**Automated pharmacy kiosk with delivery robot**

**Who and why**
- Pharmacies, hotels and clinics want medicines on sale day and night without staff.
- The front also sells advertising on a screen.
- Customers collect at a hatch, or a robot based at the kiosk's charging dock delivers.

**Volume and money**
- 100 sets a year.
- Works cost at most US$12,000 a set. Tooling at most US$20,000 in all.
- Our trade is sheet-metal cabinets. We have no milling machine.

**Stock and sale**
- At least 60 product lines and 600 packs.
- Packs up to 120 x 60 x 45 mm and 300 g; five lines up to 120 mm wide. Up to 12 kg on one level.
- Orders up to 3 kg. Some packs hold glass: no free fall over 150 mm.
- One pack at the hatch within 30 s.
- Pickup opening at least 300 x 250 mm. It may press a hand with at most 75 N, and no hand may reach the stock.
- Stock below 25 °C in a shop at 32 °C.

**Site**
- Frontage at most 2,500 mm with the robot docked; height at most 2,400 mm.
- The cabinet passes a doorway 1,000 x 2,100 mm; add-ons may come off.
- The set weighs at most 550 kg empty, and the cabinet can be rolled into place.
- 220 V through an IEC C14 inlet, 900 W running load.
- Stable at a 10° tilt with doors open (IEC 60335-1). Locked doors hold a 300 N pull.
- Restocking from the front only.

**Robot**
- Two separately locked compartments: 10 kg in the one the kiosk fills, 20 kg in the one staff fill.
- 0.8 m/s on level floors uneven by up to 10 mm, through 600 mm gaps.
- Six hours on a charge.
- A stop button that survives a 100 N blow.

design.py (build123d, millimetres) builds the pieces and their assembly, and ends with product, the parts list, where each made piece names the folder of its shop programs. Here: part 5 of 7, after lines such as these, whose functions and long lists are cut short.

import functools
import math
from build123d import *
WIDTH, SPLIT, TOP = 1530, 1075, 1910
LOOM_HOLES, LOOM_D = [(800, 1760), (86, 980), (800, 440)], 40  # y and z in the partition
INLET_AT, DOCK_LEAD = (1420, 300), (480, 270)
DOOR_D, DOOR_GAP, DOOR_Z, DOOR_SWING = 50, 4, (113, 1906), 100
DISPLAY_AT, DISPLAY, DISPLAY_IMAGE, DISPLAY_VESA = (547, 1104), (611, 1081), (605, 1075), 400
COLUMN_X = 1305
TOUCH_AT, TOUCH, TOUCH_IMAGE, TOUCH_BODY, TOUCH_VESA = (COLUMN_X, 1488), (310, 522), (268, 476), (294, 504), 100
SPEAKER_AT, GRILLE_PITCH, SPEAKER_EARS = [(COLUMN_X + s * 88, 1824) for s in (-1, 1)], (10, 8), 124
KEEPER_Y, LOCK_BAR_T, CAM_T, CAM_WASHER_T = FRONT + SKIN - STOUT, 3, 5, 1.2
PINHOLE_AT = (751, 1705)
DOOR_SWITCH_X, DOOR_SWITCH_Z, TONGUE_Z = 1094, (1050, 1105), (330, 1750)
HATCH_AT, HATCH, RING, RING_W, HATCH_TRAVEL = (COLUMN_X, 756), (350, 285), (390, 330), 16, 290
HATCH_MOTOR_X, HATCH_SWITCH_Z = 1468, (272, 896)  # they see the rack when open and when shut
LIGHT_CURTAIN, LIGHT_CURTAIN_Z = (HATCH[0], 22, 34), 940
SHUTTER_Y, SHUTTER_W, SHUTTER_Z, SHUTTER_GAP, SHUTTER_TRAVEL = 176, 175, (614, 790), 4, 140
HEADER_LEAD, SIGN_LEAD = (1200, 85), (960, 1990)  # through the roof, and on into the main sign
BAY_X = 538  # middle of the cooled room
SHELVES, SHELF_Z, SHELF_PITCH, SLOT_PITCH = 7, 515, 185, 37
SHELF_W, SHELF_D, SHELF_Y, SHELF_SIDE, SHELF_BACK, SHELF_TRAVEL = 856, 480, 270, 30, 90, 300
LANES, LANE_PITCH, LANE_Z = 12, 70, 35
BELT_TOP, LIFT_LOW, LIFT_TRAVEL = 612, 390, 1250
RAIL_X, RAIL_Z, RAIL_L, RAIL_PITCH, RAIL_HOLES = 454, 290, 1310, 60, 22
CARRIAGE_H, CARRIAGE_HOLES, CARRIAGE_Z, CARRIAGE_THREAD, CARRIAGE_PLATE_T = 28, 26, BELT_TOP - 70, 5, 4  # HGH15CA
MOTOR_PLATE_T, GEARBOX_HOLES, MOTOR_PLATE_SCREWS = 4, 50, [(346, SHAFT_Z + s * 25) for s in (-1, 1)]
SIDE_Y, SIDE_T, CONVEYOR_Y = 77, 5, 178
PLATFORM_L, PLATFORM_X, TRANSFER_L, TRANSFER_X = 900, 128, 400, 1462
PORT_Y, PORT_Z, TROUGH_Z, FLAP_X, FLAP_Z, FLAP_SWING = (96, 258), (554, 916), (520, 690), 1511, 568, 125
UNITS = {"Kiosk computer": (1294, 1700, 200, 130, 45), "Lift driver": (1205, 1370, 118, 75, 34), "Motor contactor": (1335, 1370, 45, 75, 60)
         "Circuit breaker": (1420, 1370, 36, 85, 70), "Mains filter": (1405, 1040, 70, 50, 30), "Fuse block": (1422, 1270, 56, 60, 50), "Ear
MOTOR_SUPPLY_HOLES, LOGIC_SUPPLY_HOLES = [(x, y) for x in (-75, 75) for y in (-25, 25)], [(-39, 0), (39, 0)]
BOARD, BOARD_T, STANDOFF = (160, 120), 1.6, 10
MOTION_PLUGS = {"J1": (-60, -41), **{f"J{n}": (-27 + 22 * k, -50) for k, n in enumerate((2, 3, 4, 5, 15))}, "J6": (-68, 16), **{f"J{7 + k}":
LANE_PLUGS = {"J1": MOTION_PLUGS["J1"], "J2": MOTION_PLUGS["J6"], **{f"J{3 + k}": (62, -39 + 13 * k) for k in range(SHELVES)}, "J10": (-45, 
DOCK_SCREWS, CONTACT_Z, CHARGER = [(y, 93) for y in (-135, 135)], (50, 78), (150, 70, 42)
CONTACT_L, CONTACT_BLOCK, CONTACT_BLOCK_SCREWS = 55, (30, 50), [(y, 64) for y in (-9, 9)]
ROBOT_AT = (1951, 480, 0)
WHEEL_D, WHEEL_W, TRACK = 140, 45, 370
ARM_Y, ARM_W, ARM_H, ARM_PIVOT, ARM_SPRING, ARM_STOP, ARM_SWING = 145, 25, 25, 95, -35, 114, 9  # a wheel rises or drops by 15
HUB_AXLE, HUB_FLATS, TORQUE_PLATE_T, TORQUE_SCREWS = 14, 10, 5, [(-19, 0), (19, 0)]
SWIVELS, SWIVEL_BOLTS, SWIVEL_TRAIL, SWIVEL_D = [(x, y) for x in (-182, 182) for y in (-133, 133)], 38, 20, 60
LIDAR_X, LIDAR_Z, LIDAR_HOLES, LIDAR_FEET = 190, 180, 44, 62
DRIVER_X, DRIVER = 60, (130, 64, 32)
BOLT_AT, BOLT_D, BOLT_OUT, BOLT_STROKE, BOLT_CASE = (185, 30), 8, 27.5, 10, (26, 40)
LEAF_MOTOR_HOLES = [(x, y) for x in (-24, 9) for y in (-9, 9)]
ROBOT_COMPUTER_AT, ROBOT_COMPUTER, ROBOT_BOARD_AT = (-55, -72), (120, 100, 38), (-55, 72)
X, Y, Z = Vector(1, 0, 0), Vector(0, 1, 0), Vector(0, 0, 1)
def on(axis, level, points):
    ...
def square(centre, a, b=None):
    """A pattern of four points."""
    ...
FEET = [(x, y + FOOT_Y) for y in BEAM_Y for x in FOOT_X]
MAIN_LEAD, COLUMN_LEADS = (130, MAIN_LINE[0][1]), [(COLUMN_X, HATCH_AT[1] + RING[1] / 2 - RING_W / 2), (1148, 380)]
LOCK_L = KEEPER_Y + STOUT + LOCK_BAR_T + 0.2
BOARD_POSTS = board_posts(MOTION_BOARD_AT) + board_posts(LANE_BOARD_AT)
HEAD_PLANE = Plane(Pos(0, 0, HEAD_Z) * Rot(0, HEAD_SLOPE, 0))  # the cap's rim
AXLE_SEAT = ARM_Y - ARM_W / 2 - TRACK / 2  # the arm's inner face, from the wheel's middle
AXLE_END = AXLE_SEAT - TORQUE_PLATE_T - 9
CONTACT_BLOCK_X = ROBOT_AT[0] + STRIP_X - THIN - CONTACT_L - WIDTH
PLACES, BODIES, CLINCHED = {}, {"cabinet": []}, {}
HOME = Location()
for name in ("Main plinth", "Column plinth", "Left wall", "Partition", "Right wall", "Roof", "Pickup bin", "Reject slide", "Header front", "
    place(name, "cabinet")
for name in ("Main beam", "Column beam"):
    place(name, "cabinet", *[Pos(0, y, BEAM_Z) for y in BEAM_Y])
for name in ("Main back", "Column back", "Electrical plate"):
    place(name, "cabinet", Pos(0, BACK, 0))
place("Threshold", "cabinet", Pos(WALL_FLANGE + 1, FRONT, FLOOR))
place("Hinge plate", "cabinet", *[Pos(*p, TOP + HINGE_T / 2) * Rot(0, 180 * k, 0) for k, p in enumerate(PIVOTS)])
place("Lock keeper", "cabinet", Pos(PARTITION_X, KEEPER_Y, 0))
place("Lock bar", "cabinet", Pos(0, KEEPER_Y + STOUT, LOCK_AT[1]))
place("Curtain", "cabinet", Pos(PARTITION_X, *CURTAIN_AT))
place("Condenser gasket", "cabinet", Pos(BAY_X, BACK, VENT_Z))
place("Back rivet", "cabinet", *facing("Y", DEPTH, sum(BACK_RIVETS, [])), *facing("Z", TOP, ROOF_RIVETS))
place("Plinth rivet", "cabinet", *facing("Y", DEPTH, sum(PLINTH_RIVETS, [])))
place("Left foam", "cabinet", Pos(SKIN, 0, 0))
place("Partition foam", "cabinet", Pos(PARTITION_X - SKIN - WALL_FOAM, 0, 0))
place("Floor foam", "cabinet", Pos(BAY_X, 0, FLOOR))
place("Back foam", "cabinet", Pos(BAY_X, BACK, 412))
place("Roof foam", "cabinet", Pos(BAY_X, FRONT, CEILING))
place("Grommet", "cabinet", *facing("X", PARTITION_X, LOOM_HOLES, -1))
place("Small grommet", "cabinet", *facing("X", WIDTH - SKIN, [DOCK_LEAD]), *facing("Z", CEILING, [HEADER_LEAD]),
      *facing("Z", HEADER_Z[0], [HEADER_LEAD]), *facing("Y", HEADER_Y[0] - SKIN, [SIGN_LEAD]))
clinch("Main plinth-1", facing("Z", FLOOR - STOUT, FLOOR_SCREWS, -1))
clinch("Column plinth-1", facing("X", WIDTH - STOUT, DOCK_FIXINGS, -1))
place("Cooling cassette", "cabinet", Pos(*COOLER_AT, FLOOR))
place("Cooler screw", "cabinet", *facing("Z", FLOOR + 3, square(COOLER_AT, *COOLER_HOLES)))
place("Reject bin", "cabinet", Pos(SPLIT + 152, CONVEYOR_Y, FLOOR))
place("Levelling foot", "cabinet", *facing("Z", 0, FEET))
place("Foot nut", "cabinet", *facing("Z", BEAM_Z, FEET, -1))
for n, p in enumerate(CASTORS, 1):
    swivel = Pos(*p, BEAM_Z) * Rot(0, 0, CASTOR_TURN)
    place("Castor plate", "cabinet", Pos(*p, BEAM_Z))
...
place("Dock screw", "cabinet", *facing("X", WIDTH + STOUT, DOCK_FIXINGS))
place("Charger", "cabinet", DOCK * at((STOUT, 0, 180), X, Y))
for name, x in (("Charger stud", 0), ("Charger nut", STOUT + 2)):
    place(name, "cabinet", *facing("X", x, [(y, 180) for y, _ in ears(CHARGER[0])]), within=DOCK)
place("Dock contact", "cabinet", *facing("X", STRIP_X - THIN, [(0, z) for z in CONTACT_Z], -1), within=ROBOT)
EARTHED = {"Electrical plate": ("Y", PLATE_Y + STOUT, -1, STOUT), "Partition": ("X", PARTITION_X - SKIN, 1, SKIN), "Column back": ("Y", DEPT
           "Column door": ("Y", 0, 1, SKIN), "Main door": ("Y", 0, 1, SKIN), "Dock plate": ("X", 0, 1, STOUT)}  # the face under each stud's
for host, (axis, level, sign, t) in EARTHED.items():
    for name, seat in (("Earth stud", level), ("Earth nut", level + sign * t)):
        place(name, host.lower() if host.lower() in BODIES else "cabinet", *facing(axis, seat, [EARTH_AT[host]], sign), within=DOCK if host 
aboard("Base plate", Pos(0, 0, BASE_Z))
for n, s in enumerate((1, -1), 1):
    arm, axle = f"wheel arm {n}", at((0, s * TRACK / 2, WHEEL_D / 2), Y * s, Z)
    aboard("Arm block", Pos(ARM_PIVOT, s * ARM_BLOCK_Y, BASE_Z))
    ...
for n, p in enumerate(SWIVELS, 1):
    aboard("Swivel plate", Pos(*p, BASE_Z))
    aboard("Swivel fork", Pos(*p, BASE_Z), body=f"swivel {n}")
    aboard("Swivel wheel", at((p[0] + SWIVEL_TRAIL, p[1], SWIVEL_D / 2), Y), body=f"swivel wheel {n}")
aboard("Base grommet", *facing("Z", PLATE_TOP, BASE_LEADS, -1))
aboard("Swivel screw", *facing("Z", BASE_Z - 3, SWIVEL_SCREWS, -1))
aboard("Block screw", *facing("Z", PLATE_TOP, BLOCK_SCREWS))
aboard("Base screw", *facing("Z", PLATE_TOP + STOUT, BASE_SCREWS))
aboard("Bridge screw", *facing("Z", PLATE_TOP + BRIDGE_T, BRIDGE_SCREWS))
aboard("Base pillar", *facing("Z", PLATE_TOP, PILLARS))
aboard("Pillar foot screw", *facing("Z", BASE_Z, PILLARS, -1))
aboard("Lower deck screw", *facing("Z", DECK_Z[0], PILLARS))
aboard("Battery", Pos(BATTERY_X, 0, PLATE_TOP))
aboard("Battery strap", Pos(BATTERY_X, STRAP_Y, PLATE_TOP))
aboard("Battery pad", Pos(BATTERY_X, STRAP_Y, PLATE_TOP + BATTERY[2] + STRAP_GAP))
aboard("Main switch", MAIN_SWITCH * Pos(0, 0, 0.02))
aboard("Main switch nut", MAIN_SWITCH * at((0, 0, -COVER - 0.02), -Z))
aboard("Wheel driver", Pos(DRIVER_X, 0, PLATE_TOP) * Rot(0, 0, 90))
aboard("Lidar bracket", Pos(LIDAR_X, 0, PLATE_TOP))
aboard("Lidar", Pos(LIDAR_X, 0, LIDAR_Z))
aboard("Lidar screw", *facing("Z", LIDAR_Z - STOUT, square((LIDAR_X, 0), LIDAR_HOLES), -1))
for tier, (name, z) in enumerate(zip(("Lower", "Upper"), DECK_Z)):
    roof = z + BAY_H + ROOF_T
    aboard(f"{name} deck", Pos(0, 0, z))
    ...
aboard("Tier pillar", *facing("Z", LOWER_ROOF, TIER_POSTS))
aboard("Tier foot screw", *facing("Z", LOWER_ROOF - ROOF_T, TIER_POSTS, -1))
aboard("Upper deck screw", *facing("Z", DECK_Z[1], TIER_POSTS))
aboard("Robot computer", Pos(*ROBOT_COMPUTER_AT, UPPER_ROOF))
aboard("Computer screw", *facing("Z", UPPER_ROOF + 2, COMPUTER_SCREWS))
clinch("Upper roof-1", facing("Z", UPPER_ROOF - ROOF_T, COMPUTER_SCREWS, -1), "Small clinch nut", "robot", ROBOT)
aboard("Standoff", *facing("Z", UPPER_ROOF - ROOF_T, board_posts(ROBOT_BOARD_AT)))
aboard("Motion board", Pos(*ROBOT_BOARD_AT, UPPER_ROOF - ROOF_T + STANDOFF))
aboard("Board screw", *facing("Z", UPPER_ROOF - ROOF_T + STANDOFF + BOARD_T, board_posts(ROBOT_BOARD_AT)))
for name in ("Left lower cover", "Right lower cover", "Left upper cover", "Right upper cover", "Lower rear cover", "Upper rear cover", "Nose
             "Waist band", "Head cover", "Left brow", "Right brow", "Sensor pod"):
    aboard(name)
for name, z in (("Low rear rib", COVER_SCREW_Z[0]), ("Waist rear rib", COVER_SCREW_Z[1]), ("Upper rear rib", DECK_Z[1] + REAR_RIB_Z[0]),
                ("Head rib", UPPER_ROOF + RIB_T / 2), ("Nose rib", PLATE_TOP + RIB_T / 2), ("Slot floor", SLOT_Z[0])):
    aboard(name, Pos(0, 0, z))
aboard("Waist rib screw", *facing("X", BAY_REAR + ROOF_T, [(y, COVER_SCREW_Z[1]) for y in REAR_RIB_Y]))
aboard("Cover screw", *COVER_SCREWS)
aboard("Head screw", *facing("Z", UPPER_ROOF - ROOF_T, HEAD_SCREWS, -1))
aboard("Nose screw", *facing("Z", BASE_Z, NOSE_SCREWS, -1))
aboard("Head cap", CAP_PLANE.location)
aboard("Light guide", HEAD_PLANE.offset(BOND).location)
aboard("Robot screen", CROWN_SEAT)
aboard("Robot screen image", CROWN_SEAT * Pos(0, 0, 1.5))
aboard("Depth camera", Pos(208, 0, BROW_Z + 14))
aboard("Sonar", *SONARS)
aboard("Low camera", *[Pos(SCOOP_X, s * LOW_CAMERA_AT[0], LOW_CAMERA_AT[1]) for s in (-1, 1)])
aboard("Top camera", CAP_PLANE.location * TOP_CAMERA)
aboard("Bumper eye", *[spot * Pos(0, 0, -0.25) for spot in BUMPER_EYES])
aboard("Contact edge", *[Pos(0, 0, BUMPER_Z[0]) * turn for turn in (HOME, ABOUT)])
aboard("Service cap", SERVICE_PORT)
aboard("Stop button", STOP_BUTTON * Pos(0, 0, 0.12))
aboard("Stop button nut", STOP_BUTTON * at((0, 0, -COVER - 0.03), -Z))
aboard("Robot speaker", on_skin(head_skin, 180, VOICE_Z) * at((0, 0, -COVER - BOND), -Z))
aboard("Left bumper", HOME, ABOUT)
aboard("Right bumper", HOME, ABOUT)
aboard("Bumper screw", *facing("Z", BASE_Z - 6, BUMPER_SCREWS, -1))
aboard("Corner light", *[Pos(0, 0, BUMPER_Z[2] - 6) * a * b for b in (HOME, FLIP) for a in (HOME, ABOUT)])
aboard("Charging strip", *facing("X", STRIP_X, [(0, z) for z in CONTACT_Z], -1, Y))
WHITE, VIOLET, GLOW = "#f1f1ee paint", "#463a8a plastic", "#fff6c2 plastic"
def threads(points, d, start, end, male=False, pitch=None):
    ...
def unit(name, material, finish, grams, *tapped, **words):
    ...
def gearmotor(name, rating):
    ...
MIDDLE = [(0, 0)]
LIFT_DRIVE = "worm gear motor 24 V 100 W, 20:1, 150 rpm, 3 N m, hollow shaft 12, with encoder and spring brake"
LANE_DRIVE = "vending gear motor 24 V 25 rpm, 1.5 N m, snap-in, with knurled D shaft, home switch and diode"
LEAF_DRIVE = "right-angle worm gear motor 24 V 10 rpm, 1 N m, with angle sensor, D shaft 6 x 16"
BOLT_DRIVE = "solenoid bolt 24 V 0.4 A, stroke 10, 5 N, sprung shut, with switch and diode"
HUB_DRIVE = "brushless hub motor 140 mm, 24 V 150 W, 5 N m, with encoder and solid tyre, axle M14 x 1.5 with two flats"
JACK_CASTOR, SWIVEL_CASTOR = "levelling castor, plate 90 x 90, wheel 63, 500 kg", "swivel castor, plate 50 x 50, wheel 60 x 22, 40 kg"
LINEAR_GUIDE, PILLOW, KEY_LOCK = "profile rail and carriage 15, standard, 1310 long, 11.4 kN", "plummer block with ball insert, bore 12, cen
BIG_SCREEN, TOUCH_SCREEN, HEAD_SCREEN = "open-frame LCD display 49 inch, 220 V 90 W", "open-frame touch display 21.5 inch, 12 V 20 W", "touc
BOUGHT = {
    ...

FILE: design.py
    "Carton": unit("medicine carton 150 x 70 x 26", "card", "#efece4 paint", 60, prop=True),
    "Order carton": unit("medicine carton 120 x 65 x 22", "card", "#efece4 paint", 40, prop=True),
    "Sign lamp": unit("LED bar 12 V 5 W, 360 long", "aluminium", GLOW, 70),
    "Main line lamp": unit("LED strip 12 V 5 W, 900 long", "PVC", GLOW, 35),
    "Column line lamp": unit("LED strip 12 V 2 W, 390 long", "PVC", GLOW, 15),
    "Ring lamp": unit("LED strip 24 V 7 W, 1340 long", "PVC", GLOW, 60),
    "Pinhole camera": unit("USB pinhole camera 5 V", "aluminium", "grey paint", 6),
    "Check camera": unit("USB code-reading camera 5 V", "aluminium", "black paint", 35),
    "Display": unit(BIG_SCREEN, "steel", "black paint", 15000, threads(square((0, 0), DISPLAY_VESA), 6, 0, 12)),
    "Display image": unit(BIG_SCREEN, "glass", "#cfeee4 paint", 1600),
    "Touchscreen": unit(TOUCH_SCREEN, "steel", "#0d1118 paint", 4200, threads(square((0, 0), TOUCH_VESA), 4, 0, 12)),
    "Touchscreen image": unit(TOUCH_SCREEN, "glass", "#24405f paint", 320),
    "Speaker": unit("oval loudspeaker 100 x 40, 8 ohm, 5 W", "steel", "black paint", 110),
    "Lock case": unit(KEY_LOCK, "zinc alloy", "chrome", 260, threads(MIDDLE, 22, 0, -20, True, 1.5)),
    "Lock handle": unit(KEY_LOCK, "zinc alloy", "chrome", 120, threads(MIDDLE, 5, -LOCK_L - CAM_T, 8 - LOCK_L)),
    "Lock keys": unit(KEY_LOCK, "brass", "#3d4370 plastic", 25),
    "Cam washer": unit("large washer 5.3 x 15 x 1.2", "steel", "zinc steel", 1.5),
    "Lock nut": unit("panel nut M22 x 1.5", "steel", "zinc steel", 9, threads(MIDDLE, 22, 0, 4, pitch=1.5)),
    **gearmotor("Hatch motor", "40 rpm, 0.65 N m, stall 1.3 N m"), **gearmotor("Belt motor", "150 rpm, 1 N m"),
    **gearmotor("Shutter motor", "40 rpm, 0.65 N m, stall 1.3 N m, with angle sensor"),
    "Light curtain": unit("reflex light curtain 24 V, field 340 x 400, resolution 8, with reflector tape", "aluminium", "black paint", 300),
    "Climate probe": unit("temperature and humidity probe M8 x 30, RS-485", "brass", "nickel", 12, threads(MIDDLE, 8, 0, 30, True, 1)),
    "Sensor lock nut": unit("panel nut M8 x 1", "brass", "nickel", 1, threads(MIDDLE, 8, 0, 2.5, pitch=1)),
    "Shelf magnet": unit("pot magnet 10 x 4.5 with stud M4, 25 N", "steel", "nickel", 3.5, threads(MIDDLE, 4, 0, -8, True)),
    **{name: unit("inductive proximity switch M8 x 30, 24 V, range 3", "brass", "nickel", 12, threads(MIDDLE, 8, 0, 30, True, 1)) for name in ("Hatch switch", "Door switch")},
    "Lift switch": unit("inductive proximity switch M8 x 60, 24 V, range 3", "brass", "nickel", 20, threads(MIDDLE, 8, 0, 60, True, 1)),
    "Belt eye": unit("diffuse light sensor M8 x 30, 24 V", "brass", "nickel", 12, threads(MIDDLE, 8, 0, 30, True, 1)),
    "Lane motor": unit(LANE_DRIVE, "acetal", "#30343a plastic", 115),
    "Lane motor shaft": unit(LANE_DRIVE, "steel", "steel", 10),
    "Lift rail": unit(LINEAR_GUIDE, "bearing steel", "ground steel", 1900),
    "Lift carriage": unit(LINEAR_GUIDE, "bearing steel", "ground steel", 180, threads(square((0, 0), CARRIAGE_HOLES), 4, CARRIAGE_H, CARRIAGE_H - CARRIAGE_THREAD)),
    "Buffer": unit("rubber buffer 20 x 20 with stud M5", "rubber", "black rubber", 12, threads(MIDDLE, 5, 0, -8, True)),
    "Pillow block": unit(PILLOW, "cast iron", "green paint", 590),
    "Pillow ring": unit(PILLOW, "bearing steel", "steel", 94, [{"male": False, "d": 5, "pitch": 0.8, "from": [0, 14.1, 15], "to": [0, 6, 15]}]),
    "Lift pulley": unit("timing pulley HTD 5M, 24 teeth, 15 mm belt, bore 12, pin hole", "aluminium", "aluminium", 59),
    "Lift idler": unit("toothed idler pulley HTD 5M, 24 teeth, with bush, bore 8", "aluminium", "aluminium", 55),
    "Idler pin": unit("shoulder screw ISO 7379 8 x 20, M6", "steel", "black steel", 15, threads(MIDDLE, 6, 0, -11, True)),
    "Lift belt": unit("timing belt HTD 5M, 15 wide, 3340 long", "rubber", "black rubber", 200, flexible=True),
    "Platform belt": unit("endless elastic conveyor belt, polyurethane, 148 x 1840", "rubber", "#2f7a55 plastic", 480, flexible=True),
    "Transfer belt": unit("endless elastic conveyor belt, polyurethane, 148 x 860", "rubber", "#2f7a55 plastic", 230, flexible=True),
    "Lift motor": unit(LIFT_DRIVE, "aluminium", "#3a5f8f paint", 2600, threads(square((0, 0), GEARBOX_HOLES), 5, 0, -9)),
    "Lift motor sleeve": unit(LIFT_DRIVE, "steel", "steel", 95),
    "Kiosk computer": unit("fanless computer 12 V 15 W with 4G, RS-485 and audio amplifier", "aluminium", "black paint", 1100),
    "Lift driver": unit("DC servo driver 24 V 15 A with brake output", "aluminium", "black paint", 280),
    "Motor contactor": unit("safety contactor 25 A, coil 24 V", "PA6", "grey plastic", 330),
    "Circuit breaker": unit("residual-current circuit breaker 220 V 10 A 30 mA", "PA6", "white plastic", 200),
    "Fuse block": unit("blade fuse block 32 V, two feeds, with 7 fuses of 1 to 5 A", "PA6", "black plastic", 90),
    "Earth bar": unit("earth bar with 8 screw terminals", "brass", "brass", 150),
    "Mains filter": unit("mains filter 250 V 10 A", "steel", "nickel", 180),
    "Motor supply": unit("enclosed power supply 24 V 350 W, 14.6 A, 215 x 115 x 30", "aluminium", "aluminium", 760, threads(MOTOR_SUPPLY_HOLES, 4, 0, 5)),
    "Logic supply": unit("enclosed power supply 12 V 150 W, 12.5 A, 159 x 97 x 30", "aluminium", "aluminium", 480, threads(LOGIC_SUPPLY_HOLES, 4, 0, 5)),
    "Mains inlet": unit("IEC appliance inlet with switch and fuse, C14, 10 A, snap-in, 1.2 mm", "PA6", "black plastic", 27),
    "Charger": unit("battery charger 220 V to 29.2 V 5 A for a diode-blocked port, idling on a probe current of 10 mA, with 12 V outlet", "aluminium", "black paint", 620),
    "Dock contact": unit("sprung charging contact 12 x 55 with stud M6, 10 A", "brass", "nickel", 33, threads(MIDDLE, 6, CONTACT_L, CONTACT_L + 14, True)),
    "Dock beacon": unit("infrared docking beacon 14 mm, 12 V", "ABS", "black plastic", 5),
    "Dock lamp": unit("green LED indicator 14 mm, 12 V", "PC", "#35d05a plastic", 5),
    "Arm pin": unit("shoulder screw ISO 7379 10 x 30, M8", "steel", "black steel", 32, threads(MIDDLE, 8, 0, -13, True)),
    "Spring buffer": unit("rubber buffer 20 x 25 with stud M5", "rubber", "black rubber", 14, threads(MIDDLE, 5, 0, -8, True)),
    "Axle nut": unit("thin lock nut M14 x 1.5", "steel", "zinc steel", 13, threads(MIDDLE, HUB_AXLE, 0, 7, pitch=1.5)),
    "Cross pin": unit("slotted spring pin ISO 8752 4 x 24", "spring steel", "black steel", 1.4),
    "Bolt case": unit(BOLT_DRIVE, "steel", "zinc steel", 110),
    "Leaf bolt": unit(BOLT_DRIVE, "steel", "steel", 20),
    "Lower pivot": unit("low-head shoulder screw 10 x 16, M8", "steel", "zinc steel", 19, threads(MIDDLE, 8, 0, -11, True)),
    "Upper pivot": unit("low-head shoulder screw 10 x 12, M8", "steel", "zinc steel", 17, threads(MIDDLE, 8, 0, -11, True)),
    "Stay pin": unit("low-head shoulder screw 10 x 5, M8", "steel", "zinc steel", 11, threads(MIDDLE, 8, 0, -8, True)),
    "Pivot bush": unit("flanged sintered bush 10 x 16 x 8", "sintered bronze", "bronze", 10),
    "Arm bush": unit("flanged sintered bush 10 x 13 x 10", "sintered bronze", "bronze", 5),
    **{name: unit("flanged plain bush 6 x 8 x 6, flange 12, plastic", "acetal", "grey plastic", 0.3) for name in ("Flap bush", "Leaf bush")},
    "Hub stator": unit(HUB_DRIVE, "steel", "steel", 1200, threads(MIDDLE, HUB_AXLE, AXLE_SEAT, AXLE_END, True, 1.5)),
    "Hub rotor": unit(HUB_DRIVE, "aluminium", "aluminium", 900),
    "Hub tyre": unit(HUB_DRIVE, "rubber", "black rubber", 320),
    "Swivel plate": unit(SWIVEL_CASTOR, "steel", "zinc steel", 70),
    "Swivel fork": unit(SWIVEL_CASTOR, "steel", "black paint", 130),
    "Swivel wheel": unit(SWIVEL_CASTOR, "PA6", "#34373b plastic", 65),
    "Battery": unit("lithium iron phosphate battery 25.6 V 20 Ah with protection board, thermistor, fused outlets, switch input and diode-blocked charge port", "ABS", "#2a62c4 plastic", 5200),
    "Wheel driver": unit("two-channel hub motor driver 24 V 2 x 15 A with stop input, and relays that short the windings when stopped or unpowered", "aluminium", "black paint", 400),
    "Lidar": unit("scanning lidar 24 V 3 W, 25 m", "ABS", "black plastic", 170, threads(square((0, 0), LIDAR_HOLES), 3, 0, 7)),
    "Robot computer": unit("fanless computer 24 V 15 W with 4G, inertial sensor, audio amplifier and 12 V outlet", "aluminium", "black paint", 550),
    **{f"{name} motor": unit(LEAF_DRIVE, "zinc alloy", "zinc steel", 160, threads(LEAF_MOTOR_HOLES, 3, 0, -6)) for name in ("Flap", "Leaf")},
    **{f"{name} motor shaft": unit(LEAF_DRIVE, "steel", "steel", 7) for name in ("Flap", "Leaf")},
    "Robot screen": unit(HEAD_SCREEN, "glass", "#0d1118 paint", 560),
    "Robot screen image": unit(HEAD_SCREEN, "glass", "#2456d6 paint", 60),
    "Robot speaker": unit("loudspeaker 50 mm, 8 ohm, 3 W", "steel", "black paint", 40),
    "Depth camera": unit("USB stereo depth camera 5 V", "aluminium", "black paint", 40),
    "Sonar": unit("ultrasonic sensor 14 mm, 24 V, switched output", "ABS", "black plastic", 6),
    "Low camera": unit("USB stereo camera module 5 V", "ABS", "black plastic", 12),
    "Top camera": unit("USB ceiling camera 30 mm, 5 V", "ABS", "black plastic", 16),
    "Bumper eye": unit("infrared distance sensor 14 mm, 12 V, looking 20 degrees down, with beacon receiver and RS-485", "ABS", "black plastic", 5),
    "Contact edge": unit("rubber safety contact edge 8 x 6, 560 long, normally closed", "rubber", "black rubber", 25),
    "Stop button": unit("emergency stop button 16 mm, low head 34, 2 NC", "PA6", "red plastic", 22, threads(MIDDLE, 16, 0, -14, True, 1)),
    "Main switch": unit("latching push switch 16 mm, 36 V 3 A", "brass", "nickel", 18, threads(MIDDLE, 16, 0, -14, True, 1)),
    **{f"{name} nut": unit("panel nut M16 x 1", "brass", "nickel", 4, threads(MIDDLE, 16, 0, 4, pitch=1)) for name in ("Stop button", "Main switch")},
}

# ======================================================================== joins, joints and order of assembly
def each(*names):
    """All copies of these pieces; a name that ends in a number is that one copy."""
    return [c for name in names for c in ([f"{name}-{k + 1}" for k in range(len(PLACES[name]))] if name in PLACES else [name])]


def share(name, k, of):
    """The k-th of several equal shares of a piece's copies, counted from 1."""
    count = len(PLACES[name]) // of
    return each(name)[(k - 1) * count:k * count]


def on_body(name, body):
    return [c for c in each(name) if c in BODIES[body]]


def spot_of(copy):
    name, _, number = copy.rpartition("-")
    return Plane(PLACES[name][int(number) - 1])


def numbers(vector):
    return [round(v, 4) + 0.0 for v in vector]


def join(how, host, *names):
    return [[c, each(host)[0], how] for c in each(*names)]


def pairs(how, these, those):
    """Joins two lists of copies in turn; the first may be a multiple of the second."""
    return [[c, those[k * len(those) // len(these)], how] for k, c in enumerate(these)]


def hinge(body, parent, copy, way=None, **words):
    """A hinge through a copy's origin, about its z."""
    spot = spot_of(copy)
    return {"name": body, "type": "hinge", "on": parent, "moves": body, "at": numbers(spot.origin), "axis": numbers(way or spot.z_dir), **words}


def slide(body, parent, copy, way, low, high, **words):
    return {**hinge(body, parent, copy, way, **words), "type": "slide", "range": [low, high]}


def put(names, *moves):
    """A step: the copies, and their way from their place outward."""
    step = {"put": each(*names) if isinstance(names, list) else each(names)}
    if len(moves) == 1:
        return [{**step, "from": numbers(moves[0].normalized()), "travel": round(moves[0].length)}]
    return [{**step, "path": [numbers(m) for m in moves]} if moves else step]


def drive_in(*names, travel=20, then=()):
    """Steps for screws, nuts, pins and bushes, which come along their own z."""
    ways = {}
    for c in each(*names):
        ways.setdefault((c.rpartition("-")[0], *numbers(spot_of(c).z_dir)), []).append(c)
    return [step for (_, *way), some in ways.items() for step in put(some, Vector(way) * travel, *then)]


def group(name, steps, *moves):
    return [{"group": name, "steps": sum(steps, [])}, *put(f"@{name}", *moves)]


SPIRALS = each("Coarse spiral", "Fine spiral")
*PARTITION_GROMMETS, LINER_GROMMET = each("Grommet")
EARTH_STUDS, EARTH_NUTS = (dict(zip(EARTHED, each(name))) for name in ("Earth stud", "Earth nut"))
LEAVES = ["Left lower leaf", "Right lower leaf", "Left upper leaf", "Right upper leaf"]
LEAF_ARMS = [[f"Leaf arm {letter}-{k}" for letter in letters] for letters in ("AB", "CD") for k in (1, 2)]
JOINS = [
    # spot and stitch welds, before the powder coat or the zinc
    *join("weld", "Main plinth", "Main beam", "Left wall", "Partition", "Threshold", "Column plinth"),
    *join("weld", "Column plinth", "Column beam", "Right wall"),
    *join("weld", "Roof", "Left wall", "Partition", "Right wall", "Hinge plate"),
    *join("weld", "Partition", "Lock keeper", "Pickup bin", "Reject slide", "Shutter bracket"),
    *join("weld", "Right wall", "Pickup bin", "Lock bar"), *join("weld", "Lock keeper", "Lock bar"),
    *join("weld", "Header front", "Header rim", "Header back", "Sign back"), *join("weld", "Header rim", "Header back"), *join("weld", "Sign back", "Sign box"),
    *join("weld", "Main door", "Main fascia", "Display rail", "Door stiffener", "Liner cleat", *on_body("Door tongue", "main door"), *share("Pivot block", 1, 2)),
    *join("weld", "Column door", "Column fascia", "Scanner recess", "Screen bracket", "Stay channel", "Door tongue-2", *share("Pivot block", 2, 2)),
    *pairs("weld", each("Stay lug"), each("Door stiffener-1", "Stay channel")),
    *join("weld", "Hatch carrier", "Hatch motor bracket"), *join("weld", "Flap tube", "Port flap"),
    *join("glue", "Left wall", "Left foam"), *join("glue", "Partition", "Partition foam", "Curtain"), *join("glue", "Main back", "Back foam", "Condenser gasket"), *join("glue", "Roof", "Roof foam"),
    *join("glue", "Sign box", "Main sign face"), *join("glue", "Header front", "Small sign face"), *join("glue", "Sign back", "Sign lamp-1", "Sign lamp-2"), *join("glue", "Header back", "Sign lamp-3"),
    *join("glue", "Main plinth", "Floor foam"), *join("glue", "Door liner", "Upright gasket", "Level gasket", *DOOR_FOAMS),
    *join("glue", "Main door", "Main line lamp"), *join("glue", "Main fascia", "Pinhole camera"),
    *join("glue", "Column door", "Column line lamp", "Ring lamp", "Reader window"),
    *pairs("glue", each("Main light line", "Column light line", "Light ring"), each("Main line lamp", "Column line lamp", "Ring lamp")),
    *join("snap", "Partition", *PARTITION_GROMMETS), *join("snap", "Door liner", LINER_GROMMET), *join("snap", "Column back", "Mains inlet"), *join("rests", "Column plinth", "Reject bin"),
    *pairs("press", each("Pivot bush"), ["Main beam-1", "Hinge plate-1", "Column beam-1", "Hinge plate-2"]),
    *pairs("snap", each("Small grommet"), each("Right wall", "Roof", "Header front", "Sign back")), *join("snap", "Base plate", "Base grommet"),
    *[[nut, host, "press"] for host, nuts in CLINCHED.items() for nut in nuts],
    *pairs("press", each("Earth stud"), each(*EARTHED)), *join("press", "Dock plate", "Charger stud"), *join("press", "Column back", "Plate stud"), *join("press", "Partition", "Rack pad stud"),
    *join("press", "Column door", "Speaker stud", "Guide stud", "Light curtain stud"), *pairs("press", each("Standoff"), each("Electrical plate", "Electrical plate", "Upper roof")),
    *pairs("snap", each("Lane motor"), each("Shelf")), *[[c, f"Shelf-{n}", "rests"] for n in range(1, SHELVES + 1) for c in on_body("Divider", f"shelf {n}")],
    *pairs("press", each("Lane motor shaft"), each("Lane hub")), *pairs("press", SPIRALS, each("Lane hub")),  # the shafts' knurls are left out
    *join("press", "Lift shaft", "Shaft pin"),
    *pairs("press", each("Bearing inner"), [f"{name}-{k}" for k in (1, 2) for name in ("Drive roller", "Idler axle", "Idler axle")]),
    *pairs("press", each("Bearing outer"), ["Platform beam-1", "Idler roller-1", "Idler roller-1", "Transfer beam-1", "Idler roller-2", "Idler roller-2"]),
    *join("press", "Port trough", "Flap bush"), *join("press", "Flap tube", "Flap pin"),
    *join("glue", "Dock shell", "Dock beacon", "Dock lamp"), *join("glue", "Battery strap", "Battery pad"),
    *pairs("press", each("Arm bush"), each("Wheel arm")), *pairs("press", each("Leaf bush"), each("Lower deck", "Upper deck")), *pairs("press", each("Leaf pin"), each("Leaf tube")),
    *pairs("press", each("Cross pin"), each("Leaf tube")), *pairs("press", each("Cross pin"), sum(LEAF_ARMS, [])),
    # these covers are bonded to their ribs or arms, and come off with them; the lower rear cover is screwed
    *pairs("glue", sum(LEAF_ARMS, []), each(*LEAVES)),
    *pairs("glue", each("Lower side rib", "Upper side rib", "Upper rear rib"), each("Left lower cover", "Right lower cover", "Left upper cover", "Right upper cover", "Upper rear cover")),
    *join("glue", "Nose cover", "Nose rib", "Slot floor"), *join("glue", "Upper deck", "Waist band"),
    *join("glue", "Head cover", "Head rib", "Light guide", "Robot speaker"), *join("glue", "Head cap", "Light guide", "Left brow", "Right brow", "Sensor pod", "Robot screen"), *join("glue", "Sensor pod", "Depth camera"),
    *join("glue", "Nose cover", "Sonar", "Camera scoop"), *join("glue", "Camera scoop", "Low camera"), *join("glue", "Head cap", "Top camera"), *join("snap", "Lower rear cover", "Service cap"),
    *pairs("glue", each("Bumper eye"), each("Left bumper", "Right bumper")), *pairs("glue", each("Contact edge") * 2, each("Left bumper", "Right bumper")),
    *pairs("glue", each("Corner light"), each("Left bumper", "Right bumper")), *join("glue", "Left bumper-2", "Charging strip"),
]
DOORS_OPEN = {"lock": 90, "column door": DOOR_SWING, "main door": DOOR_SWING}
LIFT_RANGE = (LIFT_LOW - BELT_TOP, LIFT_LOW + LIFT_TRAVEL - BELT_TOP)
CARTON_TRAVEL, ROBOT_TRAVEL, TURN_R = 520, 600, (ROBOT_AT[1] - CONVEYOR_Y) / 2
JOINTS = [
    hinge("column door", "cabinet", "Pivot bush-3", range=[0, DOOR_SWING], after={"lock": 90}, holds_by="hand"),
    hinge("main door", "cabinet", "Pivot bush-1", -Z, range=[0, DOOR_SWING], after={"lock": 90, "column door": DOOR_SWING}, holds_by="hand"),
    hinge("main stay", "main door", "Main stay-1"), hinge("column stay", "column door", "Column stay-1"),
    hinge("lock", "column door", "Lock handle-1", range=[0, 90], holds_by=["Lock case-1", "Lock handle-1"]),
    slide("hatch", "column door", "Hatch rack-1", -Z, 0, HATCH_TRAVEL),
    hinge("hatch pinion", "column door", "Hatch pinion-1"),
    slide("shutter", "cabinet", "Shutter rack-1", Z, 0, SHUTTER_TRAVEL),
    hinge("shutter pinion", "cabinet", "Hatch pinion-2"),
    slide("lift", "cabinet", "Lift carriage-1", Z, *LIFT_RANGE),
    hinge("lift shaft", "cabinet", "Lift pulley-2"),
    *[hinge(f"lift idler {n}", "cabinet", f"Lift idler-{n}") for n in (1, 2)],
    hinge("platform belt", "lift", "Drive roller-1", Y), hinge("platform idler", "lift", "Idler roller-1", Y),
    hinge("transfer belt", "cabinet", "Drive roller-2", Y), hinge("transfer idler", "cabinet", "Idler roller-2", Y),
    slide("carton", "cabinet", "Order carton-1", X, 0, CARTON_TRAVEL, loose=True, after={"shutter": SHUTTER_TRAVEL}),  # it only lies on the belts, which carry it
    hinge("side flap", "cabinet", "Flap tube-1", Y, range=[0, FLAP_SWING]),
    *[slide(f"shelf {n}", "cabinet", f"Shelf-{n}", -Y, 0, SHELF_TRAVEL, after={**DOORS_OPEN, "lift": LIFT_RANGE[0]}) for n in range(1, SHELVES + 1)],
    *[hinge(f"lane {n + 1}", f"shelf {n // LANES + 1}", f"Lane hub-{n + 1}", Y) for n in range(SHELVES * LANES)],
    *[hinge(f"castor {n}", "cabinet", f"Castor body-{n}") for n in range(1, 7)],  # their jacks stay wound up and have no joint
    *[hinge(f"castor wheel {n}", f"castor {n}", f"Castor wheel-{n}") for n in range(1, 7)],
    # The robot stands free and steers by its two wheels: the slide is its way off the dock, and the half turn brings it before the side port
    {"name": "robot", "type": "turn-slide", "on": "cabinet", "moves": "robot", "at": [ROBOT_AT[0], ROBOT_AT[1] - TURN_R, 0], "axis": [1, 0, 0], "about": [0, 0, -1],
     "range": {"slide": [0, ROBOT_TRAVEL], "turn": [0, 180]}, "loose": True},
    *[hinge(f"wheel arm {n}", "robot", f"Arm pin-{n}", Y, range=[-ARM_SWING, ARM_SWING]) for n in (1, 2)],
    *[hinge(f"wheel {n}", f"wheel arm {n}", f"Hub rotor-{n}", Y) for n in (1, 2)],
    *[hinge(f"swivel {n}", "robot", f"Swivel fork-{n}") for n in range(1, 5)],
    *[hinge(f"swivel wheel {n}", f"swivel {n}", f"Swivel wheel-{n}") for n in range(1, 5)],
    *[hinge(leaf.lower(), "robot", f"Leaf tube-{n + 1}", Z * (-1) ** n, range=[0, 90], after={f"{leaf.lower()} bolt": BOLT_STROKE}) for n, leaf in enumerate(LEAVES)],
    *[slide(f"{leaf.lower()} bolt", "robot", f"Leaf bolt-{n}", Z, 0, BOLT_STROKE) for n, leaf in enumerate(LEAVES, 1)],
]


def robot_at(out, turn=0, back=0):
    """The robot's joints when it has run out, turned to its right and run on toward the port."""
    rolled = lambda y, d: math.degrees(2 * (out + back + math.radians(turn) * (TURN_R + y)) / d)
    return {"robot.slide": out - back, "robot.turn": turn, **{f"wheel {n}": rolled(s * TRACK / 2, WHEEL_D) for n, s in ((1, 1), (2, -1))},
            **{f"swivel wheel {n}": rolled(y, SWIVEL_D) for n, (_, y) in enumerate(SWIVELS, 1)}}


def earth_steps(host):
    return [*drive_in(EARTH_STUDS[host], travel=-20), *drive_in(EARTH_NUTS[host])]


def conveyor_steps(name, k):
    rings = [[f"Bearing inner-{3 * k + i}", f"Bearing outer-{3 * k + i}"] for i in (-2, -1, 0)]
    beam_side = Y * (3 - 2 * k)
    return [put(f"{name} fence"), put([f"Belt motor-{k}", f"Belt motor shaft-{k}"], beam_side * -40), drive_in(*share("Belt motor screw", k, 2)),
            drive_in(f"Belt eye-{k}", f"Belt eye nut-{k}", travel=40), put(f"Drive roller-{k}", beam_side * 30), drive_in(f"Roller screw-{k}"), put(f"{name} bed", beam_side * 30),
            group(f"{name} idler", [put(f"Idler axle-{k}"), put(rings[1], beam_side * -20), put(f"Idler roller-{k}", beam_side * 170), put(rings[2], beam_side * 20)], beam_side * 30),
            put(f"{name} belt", beam_side * 170), group(f"{name} side", [put(f"{name} beam"), put(rings[0], beam_side * 20)], beam_side * 30),
            put("Platform apron", beam_side * 170) if k == 1 else [], drive_in(f"{name} bed screw", *share("Axle screw", k, 2))]


def rack_steps(side, post, upright):
    mine = lambda name: [c for c in each(name) if (spot_of(c).origin.X - BAY_X) * side > 0]
    covered = [c for c in mine("Rail screw") if abs(spot_of(c).origin.Z - CARRIAGE_Z) < 36]
    return [put(post), drive_in(*CLINCHED[post], then=[Y * 60]), put(mine("Nut bar"), Y * 60), put(mine("Lift rail") + mine("Lift carriage"), Y * -30),
            drive_in(*[c for c in mine("Rail screw") + mine("Buffer") if c not in covered]), [{**drive_in(*covered)[0], "aside": {mine("Lift carriage")[0]: [0, 0, RAIL_PITCH]}}],
            put(mine("Left runner") + mine("Right runner"), X * side * -40), drive_in(*mine("Shelf magnet"), *mine("Magnet nut"), travel=12, then=[X * side * -40]),
            put(upright, X * side * 40), drive_in(*CLINCHED[upright], then=[Y * -60]),
            drive_in(*mine("Runner screw")), drive_in(*mine("Runner nut")[::2], then=[Y * 60]), drive_in(*mine("Runner nut")[1::2], then=[Y * -60])]


def shelf_steps(n):
    mine = lambda name: share(name, n, SHELVES)
    return [put(mine("Shelf")), put(mine("Lane motor") + mine("Lane motor shaft"), Y * 30), put(mine("Lane hub"), Y * -20),
            put(SPIRALS[(n - 1) * LANES:n * LANES], Y * -30, Z * 100), put(on_body("Divider", f"shelf {n}"), Z * 110)]


def tier_steps(name, k):
    mine, leaves = lambda piece: share(piece, k, 2), (2 * k - 1, 2 * k)
    roof = [put(f"{name} roof"), put(mine("Leaf motor") + mine("Leaf motor shaft"), Z * 30), drive_in(*mine("Leaf motor screw")),
            put(mine("Bolt case") + mine("Leaf bolt"), Z * 40), drive_in(*mine("Bolt screw"))]
    roof += [put("Tier pillar", Z * 20), drive_in("Tier foot screw"), put("Waist rear rib", X * -30), drive_in("Waist rib screw")] if k == 1 else [
        put(share("Standoff", 3, 3), Z * -20), drive_in(*CLINCHED["Upper roof-1"]), put(["Robot computer", "Motion board-2"], Z * 30), drive_in("Computer screw", *share("Board screw", 3, 3))]
    return [drive_in(*mine("Leaf bush")), put(f"Bay liner-{k}", Z * 30), drive_in(*mine("Bay screw")),
            *[group(LEAVES[n - 1].lower(), [put(f"Leaf tube-{n}"), put(f"Leaf pin-{n}", Z * -20), put(LEAF_ARMS[n - 1][0], Z * -60), put(LEAF_ARMS[n - 1][1], Z * 60),
                                             drive_in(*share("Cross pin", n, 4), travel=30)], Z * 30) for n in leaves],
            group(f"{name} bay roof", roof, Z * 27, X * -450), drive_in(*mine("Roof screw")), drive_in(*mine("Tube screw"), travel=40, then=[X * 200])]


CARCASS = [put("Main plinth"), put("Column plinth", X * 30), drive_in(*CLINCHED["Main plinth-1"], *CLINCHED["Column plinth-1"]),
           put(["Main beam", "Column beam"], Z * -40), put(["Left wall", "Partition", "Threshold"], Z * 30),
           put(["Lock keeper", "Pickup bin", "Reject slide", "Shutter bracket"], X * 40),
           drive_in(*CLINCHED["Pickup bin-1"]), put("Lock bar", X * 60), earth_steps("Partition"), drive_in("Rack pad stud", travel=-20), put("Right wall", X * 60),
           put("Roof", Z * 60), put("Hinge plate", Z * 20), drive_in("Pivot bush")]
HEADER = [put("Header front"), put("Header rim", Z * 30), put("Header back", Y * 60), put("Sign back", Y * -30), put("Sign box", Y * -30),
          drive_in(*share("Small grommet", 2, 2), travel=-80), put("Sign lamp", Y * -120), put(["Main sign face", "Small sign face"], Y * -60)]
MAIN_DOOR = [put("Main door"), earth_steps("Main door"), put("Main fascia", Y * -30), put(["Display rail", "Door stiffener", "Liner cleat", *share("Pivot block", 1, 2)], Y * 70),
             put(["Stay lug-1", *on_body("Door tongue", "main door")], Y * 70),
             put(["Main line lamp", "Pinhole camera"], Y * -40), put("Main light line", Y * -30), put(["Display", "Display image"], Y * -70), drive_in("Display screw"),
             group("liner", [put("Door liner"), put(LINER_GROMMET, Y * 20), put("Upright gasket", Y * 20), put("Level gasket", Y * 20), put(DOOR_FOAMS, Y * -20)], Y * 40), drive_in("Liner screw")]
HATCH_DRIVE = [put("Hatch carrier"), put("Hatch motor bracket", Y * 30), put(["Hatch motor", "Hatch motor shaft"], X * -30, Y * 100), drive_in("Hatch motor screw"),
               put("Hatch pinion-1", X * 60), drive_in("Pinion screw-1"), drive_in("Hatch switch-1", "Hatch switch nut-1", travel=40)]
COLUMN_DOOR = [put("Column door"), put(["Speaker stud", "Guide stud", "Light curtain stud"], Y * -40), earth_steps("Column door"), put("Column fascia", Y * -30),
               put(["Scanner recess", "Screen bracket", "Stay channel", "Door tongue-2", *share("Pivot block", 2, 2)], Y * 70), put("Stay lug-2", Y * 70),
               put(["Column line lamp", "Ring lamp", "Reader window"], Y * -30), put(["Column light line", "Light ring"], Y * -30),
               put(["Touchscreen", "Touchscreen image"], Y * -70), drive_in("Touchscreen screw"), put(["Speaker", "Light curtain"], Y * 60), drive_in("Speaker nut", "Light curtain nut"),
               put(["Lock case", "Lock handle", "Lock keys"], Y * -90), drive_in("Lock nut", travel=80),
               group("hatch slide", [put("Hatch panel"), put("Hatch rack", Y * 20), drive_in("Rack screw"), put("Left hatch guide", X * -20), put("Right hatch guide", X * 20)], Y * 70),
               group("hatch drive", HATCH_DRIVE, Y * 60), group("shut switch", [put("Switch plate"), drive_in("Hatch switch-2", "Hatch switch nut-2", travel=40)], Y * 60), drive_in("Guide nut")]
ELECTRICS = [put("Electrical plate"), put(each("Standoff")[:len(BOARD_POSTS)], Y * 30), drive_in(*CLINCHED["Electrical plate-1"]), earth_steps("Electrical plate"),
             put([*UNITS, "Motor supply", "Logic supply", "Motion board-1", "Lane board"], Y * -40),
             drive_in("Unit screw", "Supply screw", *each("Board screw")[:len(BOARD_POSTS)]),
             group("studded back", [put("Column back"), put("Plate stud", Y * 20)], Y * 30), drive_in("Plate nut"), earth_steps("Column back"), put("Mains inlet", Y * 40)]
PORT = [put("Port trough"), drive_in("Flap bush", *CLINCHED["Port trough-1"]), put(["Flap motor", "Flap motor shaft"], Y * -40),
        *[drive_in(*each("Flap motor screw")[k::2], travel=6.2, then=[X * way]) for k, way in enumerate((40, -40))], drive_in("Flap screw", "Flap pin", travel=25)]
PORT.insert(2, group("flap", [put("Flap tube"), put("Port flap", X * -20)], X * -60))
SHUTTER = [put("Shutter"), put("Shutter rack", X * 20), drive_in("Shutter rack screw"), put("Shutter guide-1", Y * -20), put("Shutter guide-2", Y * 20)]
LIFT_HEAD = [put("Lift shaft"), group("lift gearmotor", [put(["Lift motor", "Lift motor sleeve"]), put("Lift motor plate", X * 20), drive_in("Gearbox screw")], X * 160),
             put(["Pillow block-1", "Pillow ring-1"], X * -100), put(["Pillow block-2", "Pillow ring-2"], X * 100), drive_in("Lift pulley", "Shaft pin", "Ring screw", travel=35)]
HEAD = [put("Head cover"), put("Head rib", Z * -30), drive_in("Stop button", "Stop button nut", "Robot speaker", travel=35), drive_in("Light guide", "Head cap", travel=40),
        put("Left brow", X * 90 - Z * 60), put("Right brow", X * 90 - Z * 60), put(["Robot screen", "Robot screen image"], HEAD_PLANE.z_dir * 30), put("Sensor pod", X * 70), put("Depth camera", X * 30),
        drive_in("Top camera", travel=30)]

CHASSIS = [put("Base plate"), put("Base grommet", Z * 20), put("Arm block", Z * -20), drive_in("Block screw"), put("Base pillar", Z * 20), drive_in("Pillar foot screw"),
           put(["Swivel plate", "Swivel fork", "Swivel wheel"], Z * -30), drive_in("Swivel screw", travel=100),
           *[group(f"wheel set {n}", [put(f"Wheel arm-{n}"), drive_in(*share("Arm bush", n, 2)), put([f"Hub stator-{n}", f"Hub rotor-{n}", f"Hub tyre-{n}"], Y * s * 40),
                                      drive_in(f"Torque plate-{n}", *share("Torque screw", n, 2), f"Axle nut-{n}", f"Drop stop-{n}", f"Spring buffer-{2 * n - 1}")], Z * -80)
             for n, s in ((1, 1), (2, -1))],
           drive_in("Arm pin", travel=50), put(["Wheel spring", "Battery", "Wheel driver"], Z * 160),
           *[group(f"bridge {n}", [put(f"Spring bridge-{n}"), drive_in(f"Spring buffer-{2 * n}", travel=70)], Z * 160) for n in (1, 2)], drive_in("Bridge screw"),
           group("padded strap", [put("Battery strap"), put("Battery pad", Z * -110)], Z * 160),
           group("scanner", [put("Lidar bracket"), put("Lidar", Z * 20), drive_in("Lidar screw")], Z * 160), drive_in("Base screw"), put("Lower deck", Z * 30), drive_in("Lower deck screw")]
COVERS = [put("Low rear rib", X * -100), drive_in(*share("Rear rib screw", 1, 2), travel=500), put("Waist band", X * 180),
          *[group(f"{side} {tier} side", [put(f"{side} {tier.lower()} cover"), put(f"{tier} side rib-{n}", Y * s * -60)], Y * s * 80)
            for tier in ("Lower", "Upper") for side, n, s in (("Left", 1, 1), ("Right", 2, -1))], drive_in("Side rib screw", travel=80, then=[X * 400]),
          group("upper back", [put("Upper rear cover"), put("Upper rear rib", X * 80)], X * -100), drive_in(*share("Rear rib screw", 2, 2), travel=500),
          group("lower back", [put("Lower rear cover"), drive_in("Main switch", "Main switch nut", travel=80)], X * -100), drive_in("Cover screw", "Service cap", travel=30),
          group("nose", [put("Nose cover"), put("Nose rib", X * -180), put("Slot floor", Z * 20), drive_in("Sonar", travel=25),
                         group("scoop", [put("Camera scoop"), put("Low camera", X * -20)], X * -340)], X * 340), drive_in("Nose screw"),
          group("head", HEAD, Z * 120), drive_in("Head screw", travel=45, then=[X * 450]),
          *[group(f"bumper {n}", [put(c), put(f"Corner light-{n}", Z * 20), drive_in(f"Bumper eye-{n}")], Z * -110) for n, c in enumerate(each("Left bumper", "Right bumper"), 1)],
          drive_in("Bumper screw", travel=100), put("Charging strip", X * -20), put("Contact edge-1", X * 100), put("Contact edge-2", X * -100),
          *[put(leaf, Vector(80, 80 * (-1) ** n)) for n, leaf in enumerate(LEAVES)]]
ORDER = [
    group("carcass", CARCASS),
    put(["Castor plate", "Castor body", "Castor jack", "Castor wheel"], Z * -40),
    *[drive_in(*each("Castor bolt")[k::4], travel=12.5, then=[X * (70 if k > 1 else -70), Z * -100]) for k in range(4)],
    put("Left foam", X * 60, Y * 800), put("Partition foam", X * -60, Y * 800), put("Roof foam", Z * -40, Y * 800), put(PARTITION_GROMMETS, X * 20),
    drive_in(*share("Small grommet", 1, 2), travel=-50, then=[Y * 800]),
    group("transfer", conveyor_steps("Transfer", 2), Y * -4, X * 29, Y * -300), drive_in("Transfer screw"),
    put("Rack pad", X * 20, Y * -200), drive_in("Rack pad nut", then=[Y * -200]),
    put(["Shutter motor", "Shutter motor shaft"], Y * 700), drive_in("Shutter motor screw", travel=200), group("shutter slide", SHUTTER, Y * -300), drive_in("Shutter guide screw", travel=80, then=[Y * -300]),
    put("Hatch pinion-2", Y * -200), drive_in("Pinion screw-2", travel=40, then=[X * 60, Y * -200]),
    *[group(f"rack side {n}", rack_steps(*rack), Y * 560) for n, rack in enumerate(RACKS, 1)], drive_in("Post screw"), put("Cooling cassette", Y * 480), drive_in("Cooler screw"),
    *[group(f"foot {n}", [put(f"Levelling foot-{n}"), put(f"Foot nut-{n}", Z * 50)], Z * -60) for n in range(1, len(FEET) + 1)],
    put("Floor foam", Z * 30, Y * -850), put("Stay post", Z * 40, Y * -200), drive_in("Stay post screw", travel=30),
    put(["Lift switch", "Climate probe"], Y * 60), drive_in("Lift switch nut", "Probe nut", travel=30), drive_in("Sensor lock nut", travel=60),
    group("lift head", LIFT_HEAD, Y * -100), drive_in("Pillow washer", "Pillow bolt", travel=60), drive_in("Motor plate screw", travel=30),
    *[drive_in(*share("Pillow nut", n, 2), travel=100, then=[X * s * 150, Y * 500]) for n, s in ((1, 1), (2, -1))],
    *[group(f"loaded shelf {n}", shelf_steps(n), Y * -850) + drive_in(*share("Shelf stop", n, SHELVES), then=[Y * -450]) for n in range(1, SHELVES + 1)],
    *[group(f"tensioner {n}", [put(f"Idler bracket-{n}"), put(f"Idler washer-{n}", X * s * 20), put(f"Lift idler-{n}", X * s * 20),
                               drive_in(f"Idler pin-{n}", f"Idler nut-{n}", travel=40)], Y * -100) for n, s in ((1, -1), (2, 1))],
    drive_in("Tension screw"), [{"put": each("Lift belt"), "in_place": "threaded"}],
    put(["Carriage spacer", "Belt pad"], Y * -100), put("Belt clamp", Z * 60), group("platform", conveyor_steps("Platform", 1), Y * -300), drive_in("Carriage plate", "Carriage screw", "Clamp screw", travel=50),
    put("Curtain", X * 35, Y * -300), group("port", PORT, Y * -8, X * -15, Y * -300), drive_in("Port screw"), put("Check camera", Z * 30), drive_in("Camera screw"),
    drive_in("Door switch", "Door switch nut", travel=40, then=[X * 100, Y * -200]), put("Reject bin", Y * -300),
    put("Order carton", Z * 110, Y * -300), put("Carton", X * 30),
    group("display door", MAIN_DOOR, Y * -100), group("control door", COLUMN_DOOR, Y * -150), drive_in("Lower pivot", "Upper pivot", travel=35),
    put(["Main stay", "Column stay"], Z * 20, Y * 820), drive_in("Stay pin", then=[Y * 820]), put("Lock cam", Y * 800), drive_in("Cam washer", "Cam screw", travel=800),
    group("insulated back", [put("Main back"), earth_steps("Main back"), put(["Back foam", "Condenser gasket"], Y * -30)], Y * 60), group("electrics", ELECTRICS, Y * 130),
    drive_in("Back rivet", "Plinth rivet"),
    group("header", HEADER, Z * 30), drive_in("Header screw"),
    group("dock", [put("Dock plate"), put("Charger stud", X * -20), earth_steps("Dock plate"), put("Charger", X * 30), drive_in("Charger nut"),
                   put("Contact block", X * 200), drive_in("Contact block screw"), put("Dock contact", X * 120)], X * 40), drive_in("Dock screw"),
    group("dock cover", [put("Dock shell"), drive_in("Dock beacon", "Dock lamp")], X * 200), drive_in("Shell screw"),
    group("delivery robot", [*CHASSIS, *tier_steps("Lower", 1), put("Upper deck", Z * 30), drive_in("Upper deck screw"), *tier_steps("Upper", 2), *COVERS], X * 300),
]


# ======================================================================== cables
# The plugs at their ends and the ties along their runs are left out
CABLES = []
MAINS, POWER, SIGNAL, EARTH = (7, "black rubber"), (5, "red plastic"), (4, "grey plastic"), (3, "#9acd32 plastic")  # sheathed, with all their cores


def wire(kind, *stops, within=HOME):
    """A cable along straight runs with round corners. A body's name among the stops holds for the points after it."""
    body, corners, through = "cabinet", [], []
    for stop in stops:
        if isinstance(stop, str):
            body = stop
        else:
            corners.append((body, Plane(within).from_local_coords(Vector(stop))))
    for k, (body, p) in enumerate(corners):
        legs = [(s, (corners[k + s][1] - p) * s) for s in (-1, 1) if 0 <= k + s < len(corners)]
        back = min(4 * kind[0], *(leg.length * (0.48 if 0 < k + s < len(corners) - 1 else 0.95) for s, leg in legs)) * (len(legs) - 1)
        through += [[body, numbers(p + leg.normalized() * s * back), numbers(leg.normalized())] for s, leg in legs]
    CABLES.append({"d": kind[0], "finish": kind[1], "through": through})


def bundled(route, offset):
    return [stop if isinstance(stop, str) else Vector(stop) + Vector(offset) for stop in route]


def lead(copy, point, rise):
    """A terminal on a copy, and the corner above it where its cable turns away."""
    return [spot_of(copy).from_local_coords(p) for p in (point, (*point[:2], rise))]


def terminal(name, x, rise=100):
    _, width, height = {"Charger": CHARGER, "Wheel driver": DRIVER, "Robot computer": ROBOT_COMPUTER}.get(name) or UNITS[name][2:]
    return lead(f"{name}-1", (x, 5 - width / 2, height / 2), rise)


def supply(name, y, rise=70):
    return lead(f"{name} supply-1", ({"Motor": 99, "Logic": 71}[name], y, 16), rise)


def plug(ref, rise=110, board=1):
    return lead(f"Motion board-{board}", (*MOTION_PLUGS[ref], BOARD_T), rise)


def fuse(way, rise):
    return terminal("Fuse block", 5.5 * (way - 4), rise)


def earth_bar(host, rise):
    return terminal("Earth bar", 30 - 11 * list(EARTHED).index(host), rise)


def stud(host, rise):
    """The end of an earth wire; its ring lug and toothed washer under the nut are left out"""
    return lead(EARTH_STUDS[host], (0, 0, 10), rise)


def drop(start, z):
    """From a terminal straight up or down to a level."""
    return [*start, Vector(start[-1].X, start[-1].Y, z)]


# ---- on the electrical plate
LANE_PLUG = {ref: lead("Lane board-1", (*p, BOARD_T), 80) for ref, p in LANE_PLUGS.items()}
for kind, here, there in (
        (MAINS, lead("Mains inlet-1", (0, 10, -26), -130), terminal("Circuit breaker", 8, 107)), (EARTH, lead("Mains inlet-1", (0, -12, -26), -63), stud("Column back", 63)),
        (EARTH, earth_bar("Electrical plate", 40), stud("Electrical plate", 42)), (EARTH, earth_bar("Column back", 50), stud("Column back", 73)),
        (EARTH, earth_bar("Partition", 127), stud("Partition", 50)),
        (MAINS, terminal("Circuit breaker", -8), terminal("Mains filter", 26)), (MAINS, terminal("Mains filter", -16, 70), supply("Motor", -45)),
        (MAINS, terminal("Mains filter", -26, 70), supply("Logic", -38)), (POWER, supply("Motor", 45, 85), terminal("Motor contactor", 15, 85)),
        (POWER, terminal("Motor contactor", -15, 85), terminal("Lift driver", 48, 85)), (POWER, terminal("Motor contactor", 9, 95), fuse(0, 95)),
        (POWER, fuse(1, 95), plug("J1", 95)), (POWER, fuse(2, 105), LANE_PLUG["J1"]), (POWER, supply("Logic", 38, 90), fuse(3, 90)),
        (POWER, fuse(4, 120), terminal("Kiosk computer", 41, 120)), (SIGNAL, plug("J12", 95), terminal("Lift driver", 10, 95)), (SIGNAL, terminal("Kiosk computer", 30, 70), plug("J6", 70)),
        (SIGNAL, terminal("Kiosk computer", -30, 80), LANE_PLUG["J2"]), (SIGNAL, terminal("Kiosk computer", -10, 62), terminal("Lift driver", 30, 62))):
    wire(kind, *here, *there[::-1])

# ---- column
wire(POWER, *drop(plug("J3", 120), 460), (TRANSFER_X, 277, 460), (TRANSFER_X, 277, 501))
wire(POWER, *drop(plug("J5", 130), 445), (FLAP_X, 500, 445), (FLAP_X, 62, 445), (FLAP_X, 62, FLAP_Z + 95), (FLAP_X, 85, FLAP_Z + 95), (FLAP_X, 85, FLAP_Z + 62))
wire(SIGNAL, *drop(plug("J10", 140), 626), *lead("Belt eye-2", (0, 0, 35), 90)[::-1])
wire(SIGNAL, *drop(terminal("Kiosk computer", 11, 150), 990), *lead("Check camera-1", (0, 0, 22), 63)[::-1])
for n in (1, 2):
    wire(SIGNAL, *drop(terminal("Motor contactor", 6 * n - 9, 115), DOOR_SWITCH_Z[n - 1]), (1180, 130, DOOR_SWITCH_Z[n - 1]), *lead(f"Door switch-{n}", (0, 0, 35), 78)[::-1])
wire(POWER, *drop(plug("J2", 140), 1130), *[Plane(SHUTTER_MOTOR).from_local_coords((x, 0, -17)) for x in (-165, -97)])
wire(MAINS, *drop(terminal("Mains filter", 15, 160), DOCK_LEAD[1]), (1420, *DOCK_LEAD), (WIDTH + 28, *DOCK_LEAD), (WIDTH + 28, DOCK_LEAD[0], 215))
for n, y in ((1, -15), (2, 15)):
    wire((3, POWER[1]), *terminal("Charger", y, 58), *[(WIDTH + CONTACT_BLOCK_X + x, ROBOT_AT[1] + k * y, CONTACT_Z[n - 1]) for x, k in ((-30, 2), (4, 2), (4, 0.4))])
wire((2, SIGNAL[1]), *terminal("Charger", -30, 58), *lead("Dock beacon-1", (0, 0, -16), -40)[::-1])
wire((2, SIGNAL[1]), *terminal("Charger", -45, 58), *lead("Dock lamp-1", (0, 0, -16), -40)[::-1])
wire(EARTH, *terminal("Charger", 50, 58), *stud("Dock plate", 60)[::-1])
wire(POWER, *fuse(5, 170), (1200, 657, 1860), (*HEADER_LEAD, 1860), (*HEADER_LEAD, 1950), (1060, 85, 1950), (1060, 105, 2000), (1094, 105, 2000))
wire(POWER, (1094, 104, 2005), *on("Y", 90, [SIGN_LEAD]), *on("Y", 20, [SIGN_LEAD]), (978, 38, 2048), (950, 38, 2048))
wire(POWER, (590, 38, 2048), (560, 38, 2048))

# ---- column door: its loom crosses the hinge in a hanging loop
COLUMN_LOOP = [(1470, 600, 1300), (1470, 190, 1300), (1470, 190, 1000), "column door", (1480, 70, 1000), (1480, 70, 1060), (1480, 36, 1090), (1480, 36, 1200)]
DOWN_THE_DOOR = [(1505, 36, 1200), (1505, 42, 620)]
for k, (kind, start, *rest) in enumerate((
        (POWER, fuse(6, 160), (1420, 16, 1200), (1420, 16, 1236)),
        (POWER, terminal("Kiosk computer", 88, 150), (1390, 16, 1200), (1390, 16, 1236)),
        *((SIGNAL, terminal("Kiosk computer", 50 + 12 * n, 150), (1490, 50 + 5 * n, SPEAKER_AT[0][1]), *lead(f"Speaker-{n}", (0, 0, 30), 49 + 5 * n)[::-1]) for n in (1, 2)),
        (POWER, plug("J4", 150), *DOWN_THE_DOOR, (1505, 42, 410), (1451, 46, 410), (1451, 46, 473)),
        *((SIGNAL, plug(f"J{10 + n}", 150), *bundled(DOWN_THE_DOOR[:1], (6 * n, 0, 0)), (1505 + 6 * n, 42, z - 30), (1495, 42, z - 30), (1495, 80, z - 30),
           *lead(f"Hatch switch-{n}", (0, 0, 35), 57)[::-1])
          for n, z in enumerate(HATCH_SWITCH_Z, 1)),
        (SIGNAL, lead("Lane board-1", (*LANE_PLUGS["J10"], BOARD_T), 160), (COLUMN_X, 44, 1200), *on("Y", 44, COLUMN_LEADS[:1]), *on("Y", 0, COLUMN_LEADS[:1])),
        (SIGNAL, plug("J13", 160), (1360, 20, 1200), (1360, 20, LIGHT_CURTAIN_Z + LIGHT_CURTAIN[1] / 2)),
        *(((1.5, core), start, *bundled([*bundled(DOWN_THE_DOOR, (17, 0, 0)), (1522, 42, 155), (1148, 2.5, 155), *on("Y", 2.5, COLUMN_LEADS[1:]), *on("Y", 0, COLUMN_LEADS[1:])], (s, 0, s)))
          for core, start, s in ((POWER[1], fuse(7, 160), 1), ("black plastic", supply("Logic", 26, 160), -1))),
        (EARTH, earth_bar("Column door", 165), (1440, 48, 1200), *stud("Column door", 48)[::-1]))):
    wire(kind, *start, *bundled(COLUMN_LOOP, (6 * (k % 4) - 9, 6 * (k // 4), 6 * (k // 4))), *rest)

# ---- cooled room: three bushed holes in the partition; the putty that closes them round the cables is left out
TOP_HOLE, LIFT_HOLE, LOW_HOLE = ([(1125, y, z), (1005, y, z)] for y, z in LOOM_HOLES)
MAIN_LOOP = [*TOP_HOLE, (1005, 800, 1865), (170, 800, 1865), (170, 200, 1865), (120, 200, 1730), "main door", (60, 130, 1730), (60, 130, 1850), (60, 20, 1850), (16, 20, 1810)]
wire(MAINS, *terminal("Mains filter", -6, 180), *bundled(MAIN_LOOP, (5, 5, 5)), (21, 20, 1600), (DISPLAY_AT[0] - DISPLAY[0] / 2, 20, 1600))
wire(POWER, *terminal("Kiosk computer", -88), *bundled(MAIN_LOOP, (-5, -5, 5)), (11, 15, 1560), (DISPLAY_AT[0] - DISPLAY[0] / 2, 15, 1560))
wire(SIGNAL, *terminal("Kiosk computer", -70), *bundled(MAIN_LOOP, (5, -5, -5)), (21, 15, PINHOLE_AT[1]), *lead("Pinhole camera-1", (0, 0, -20), -42)[::-1])
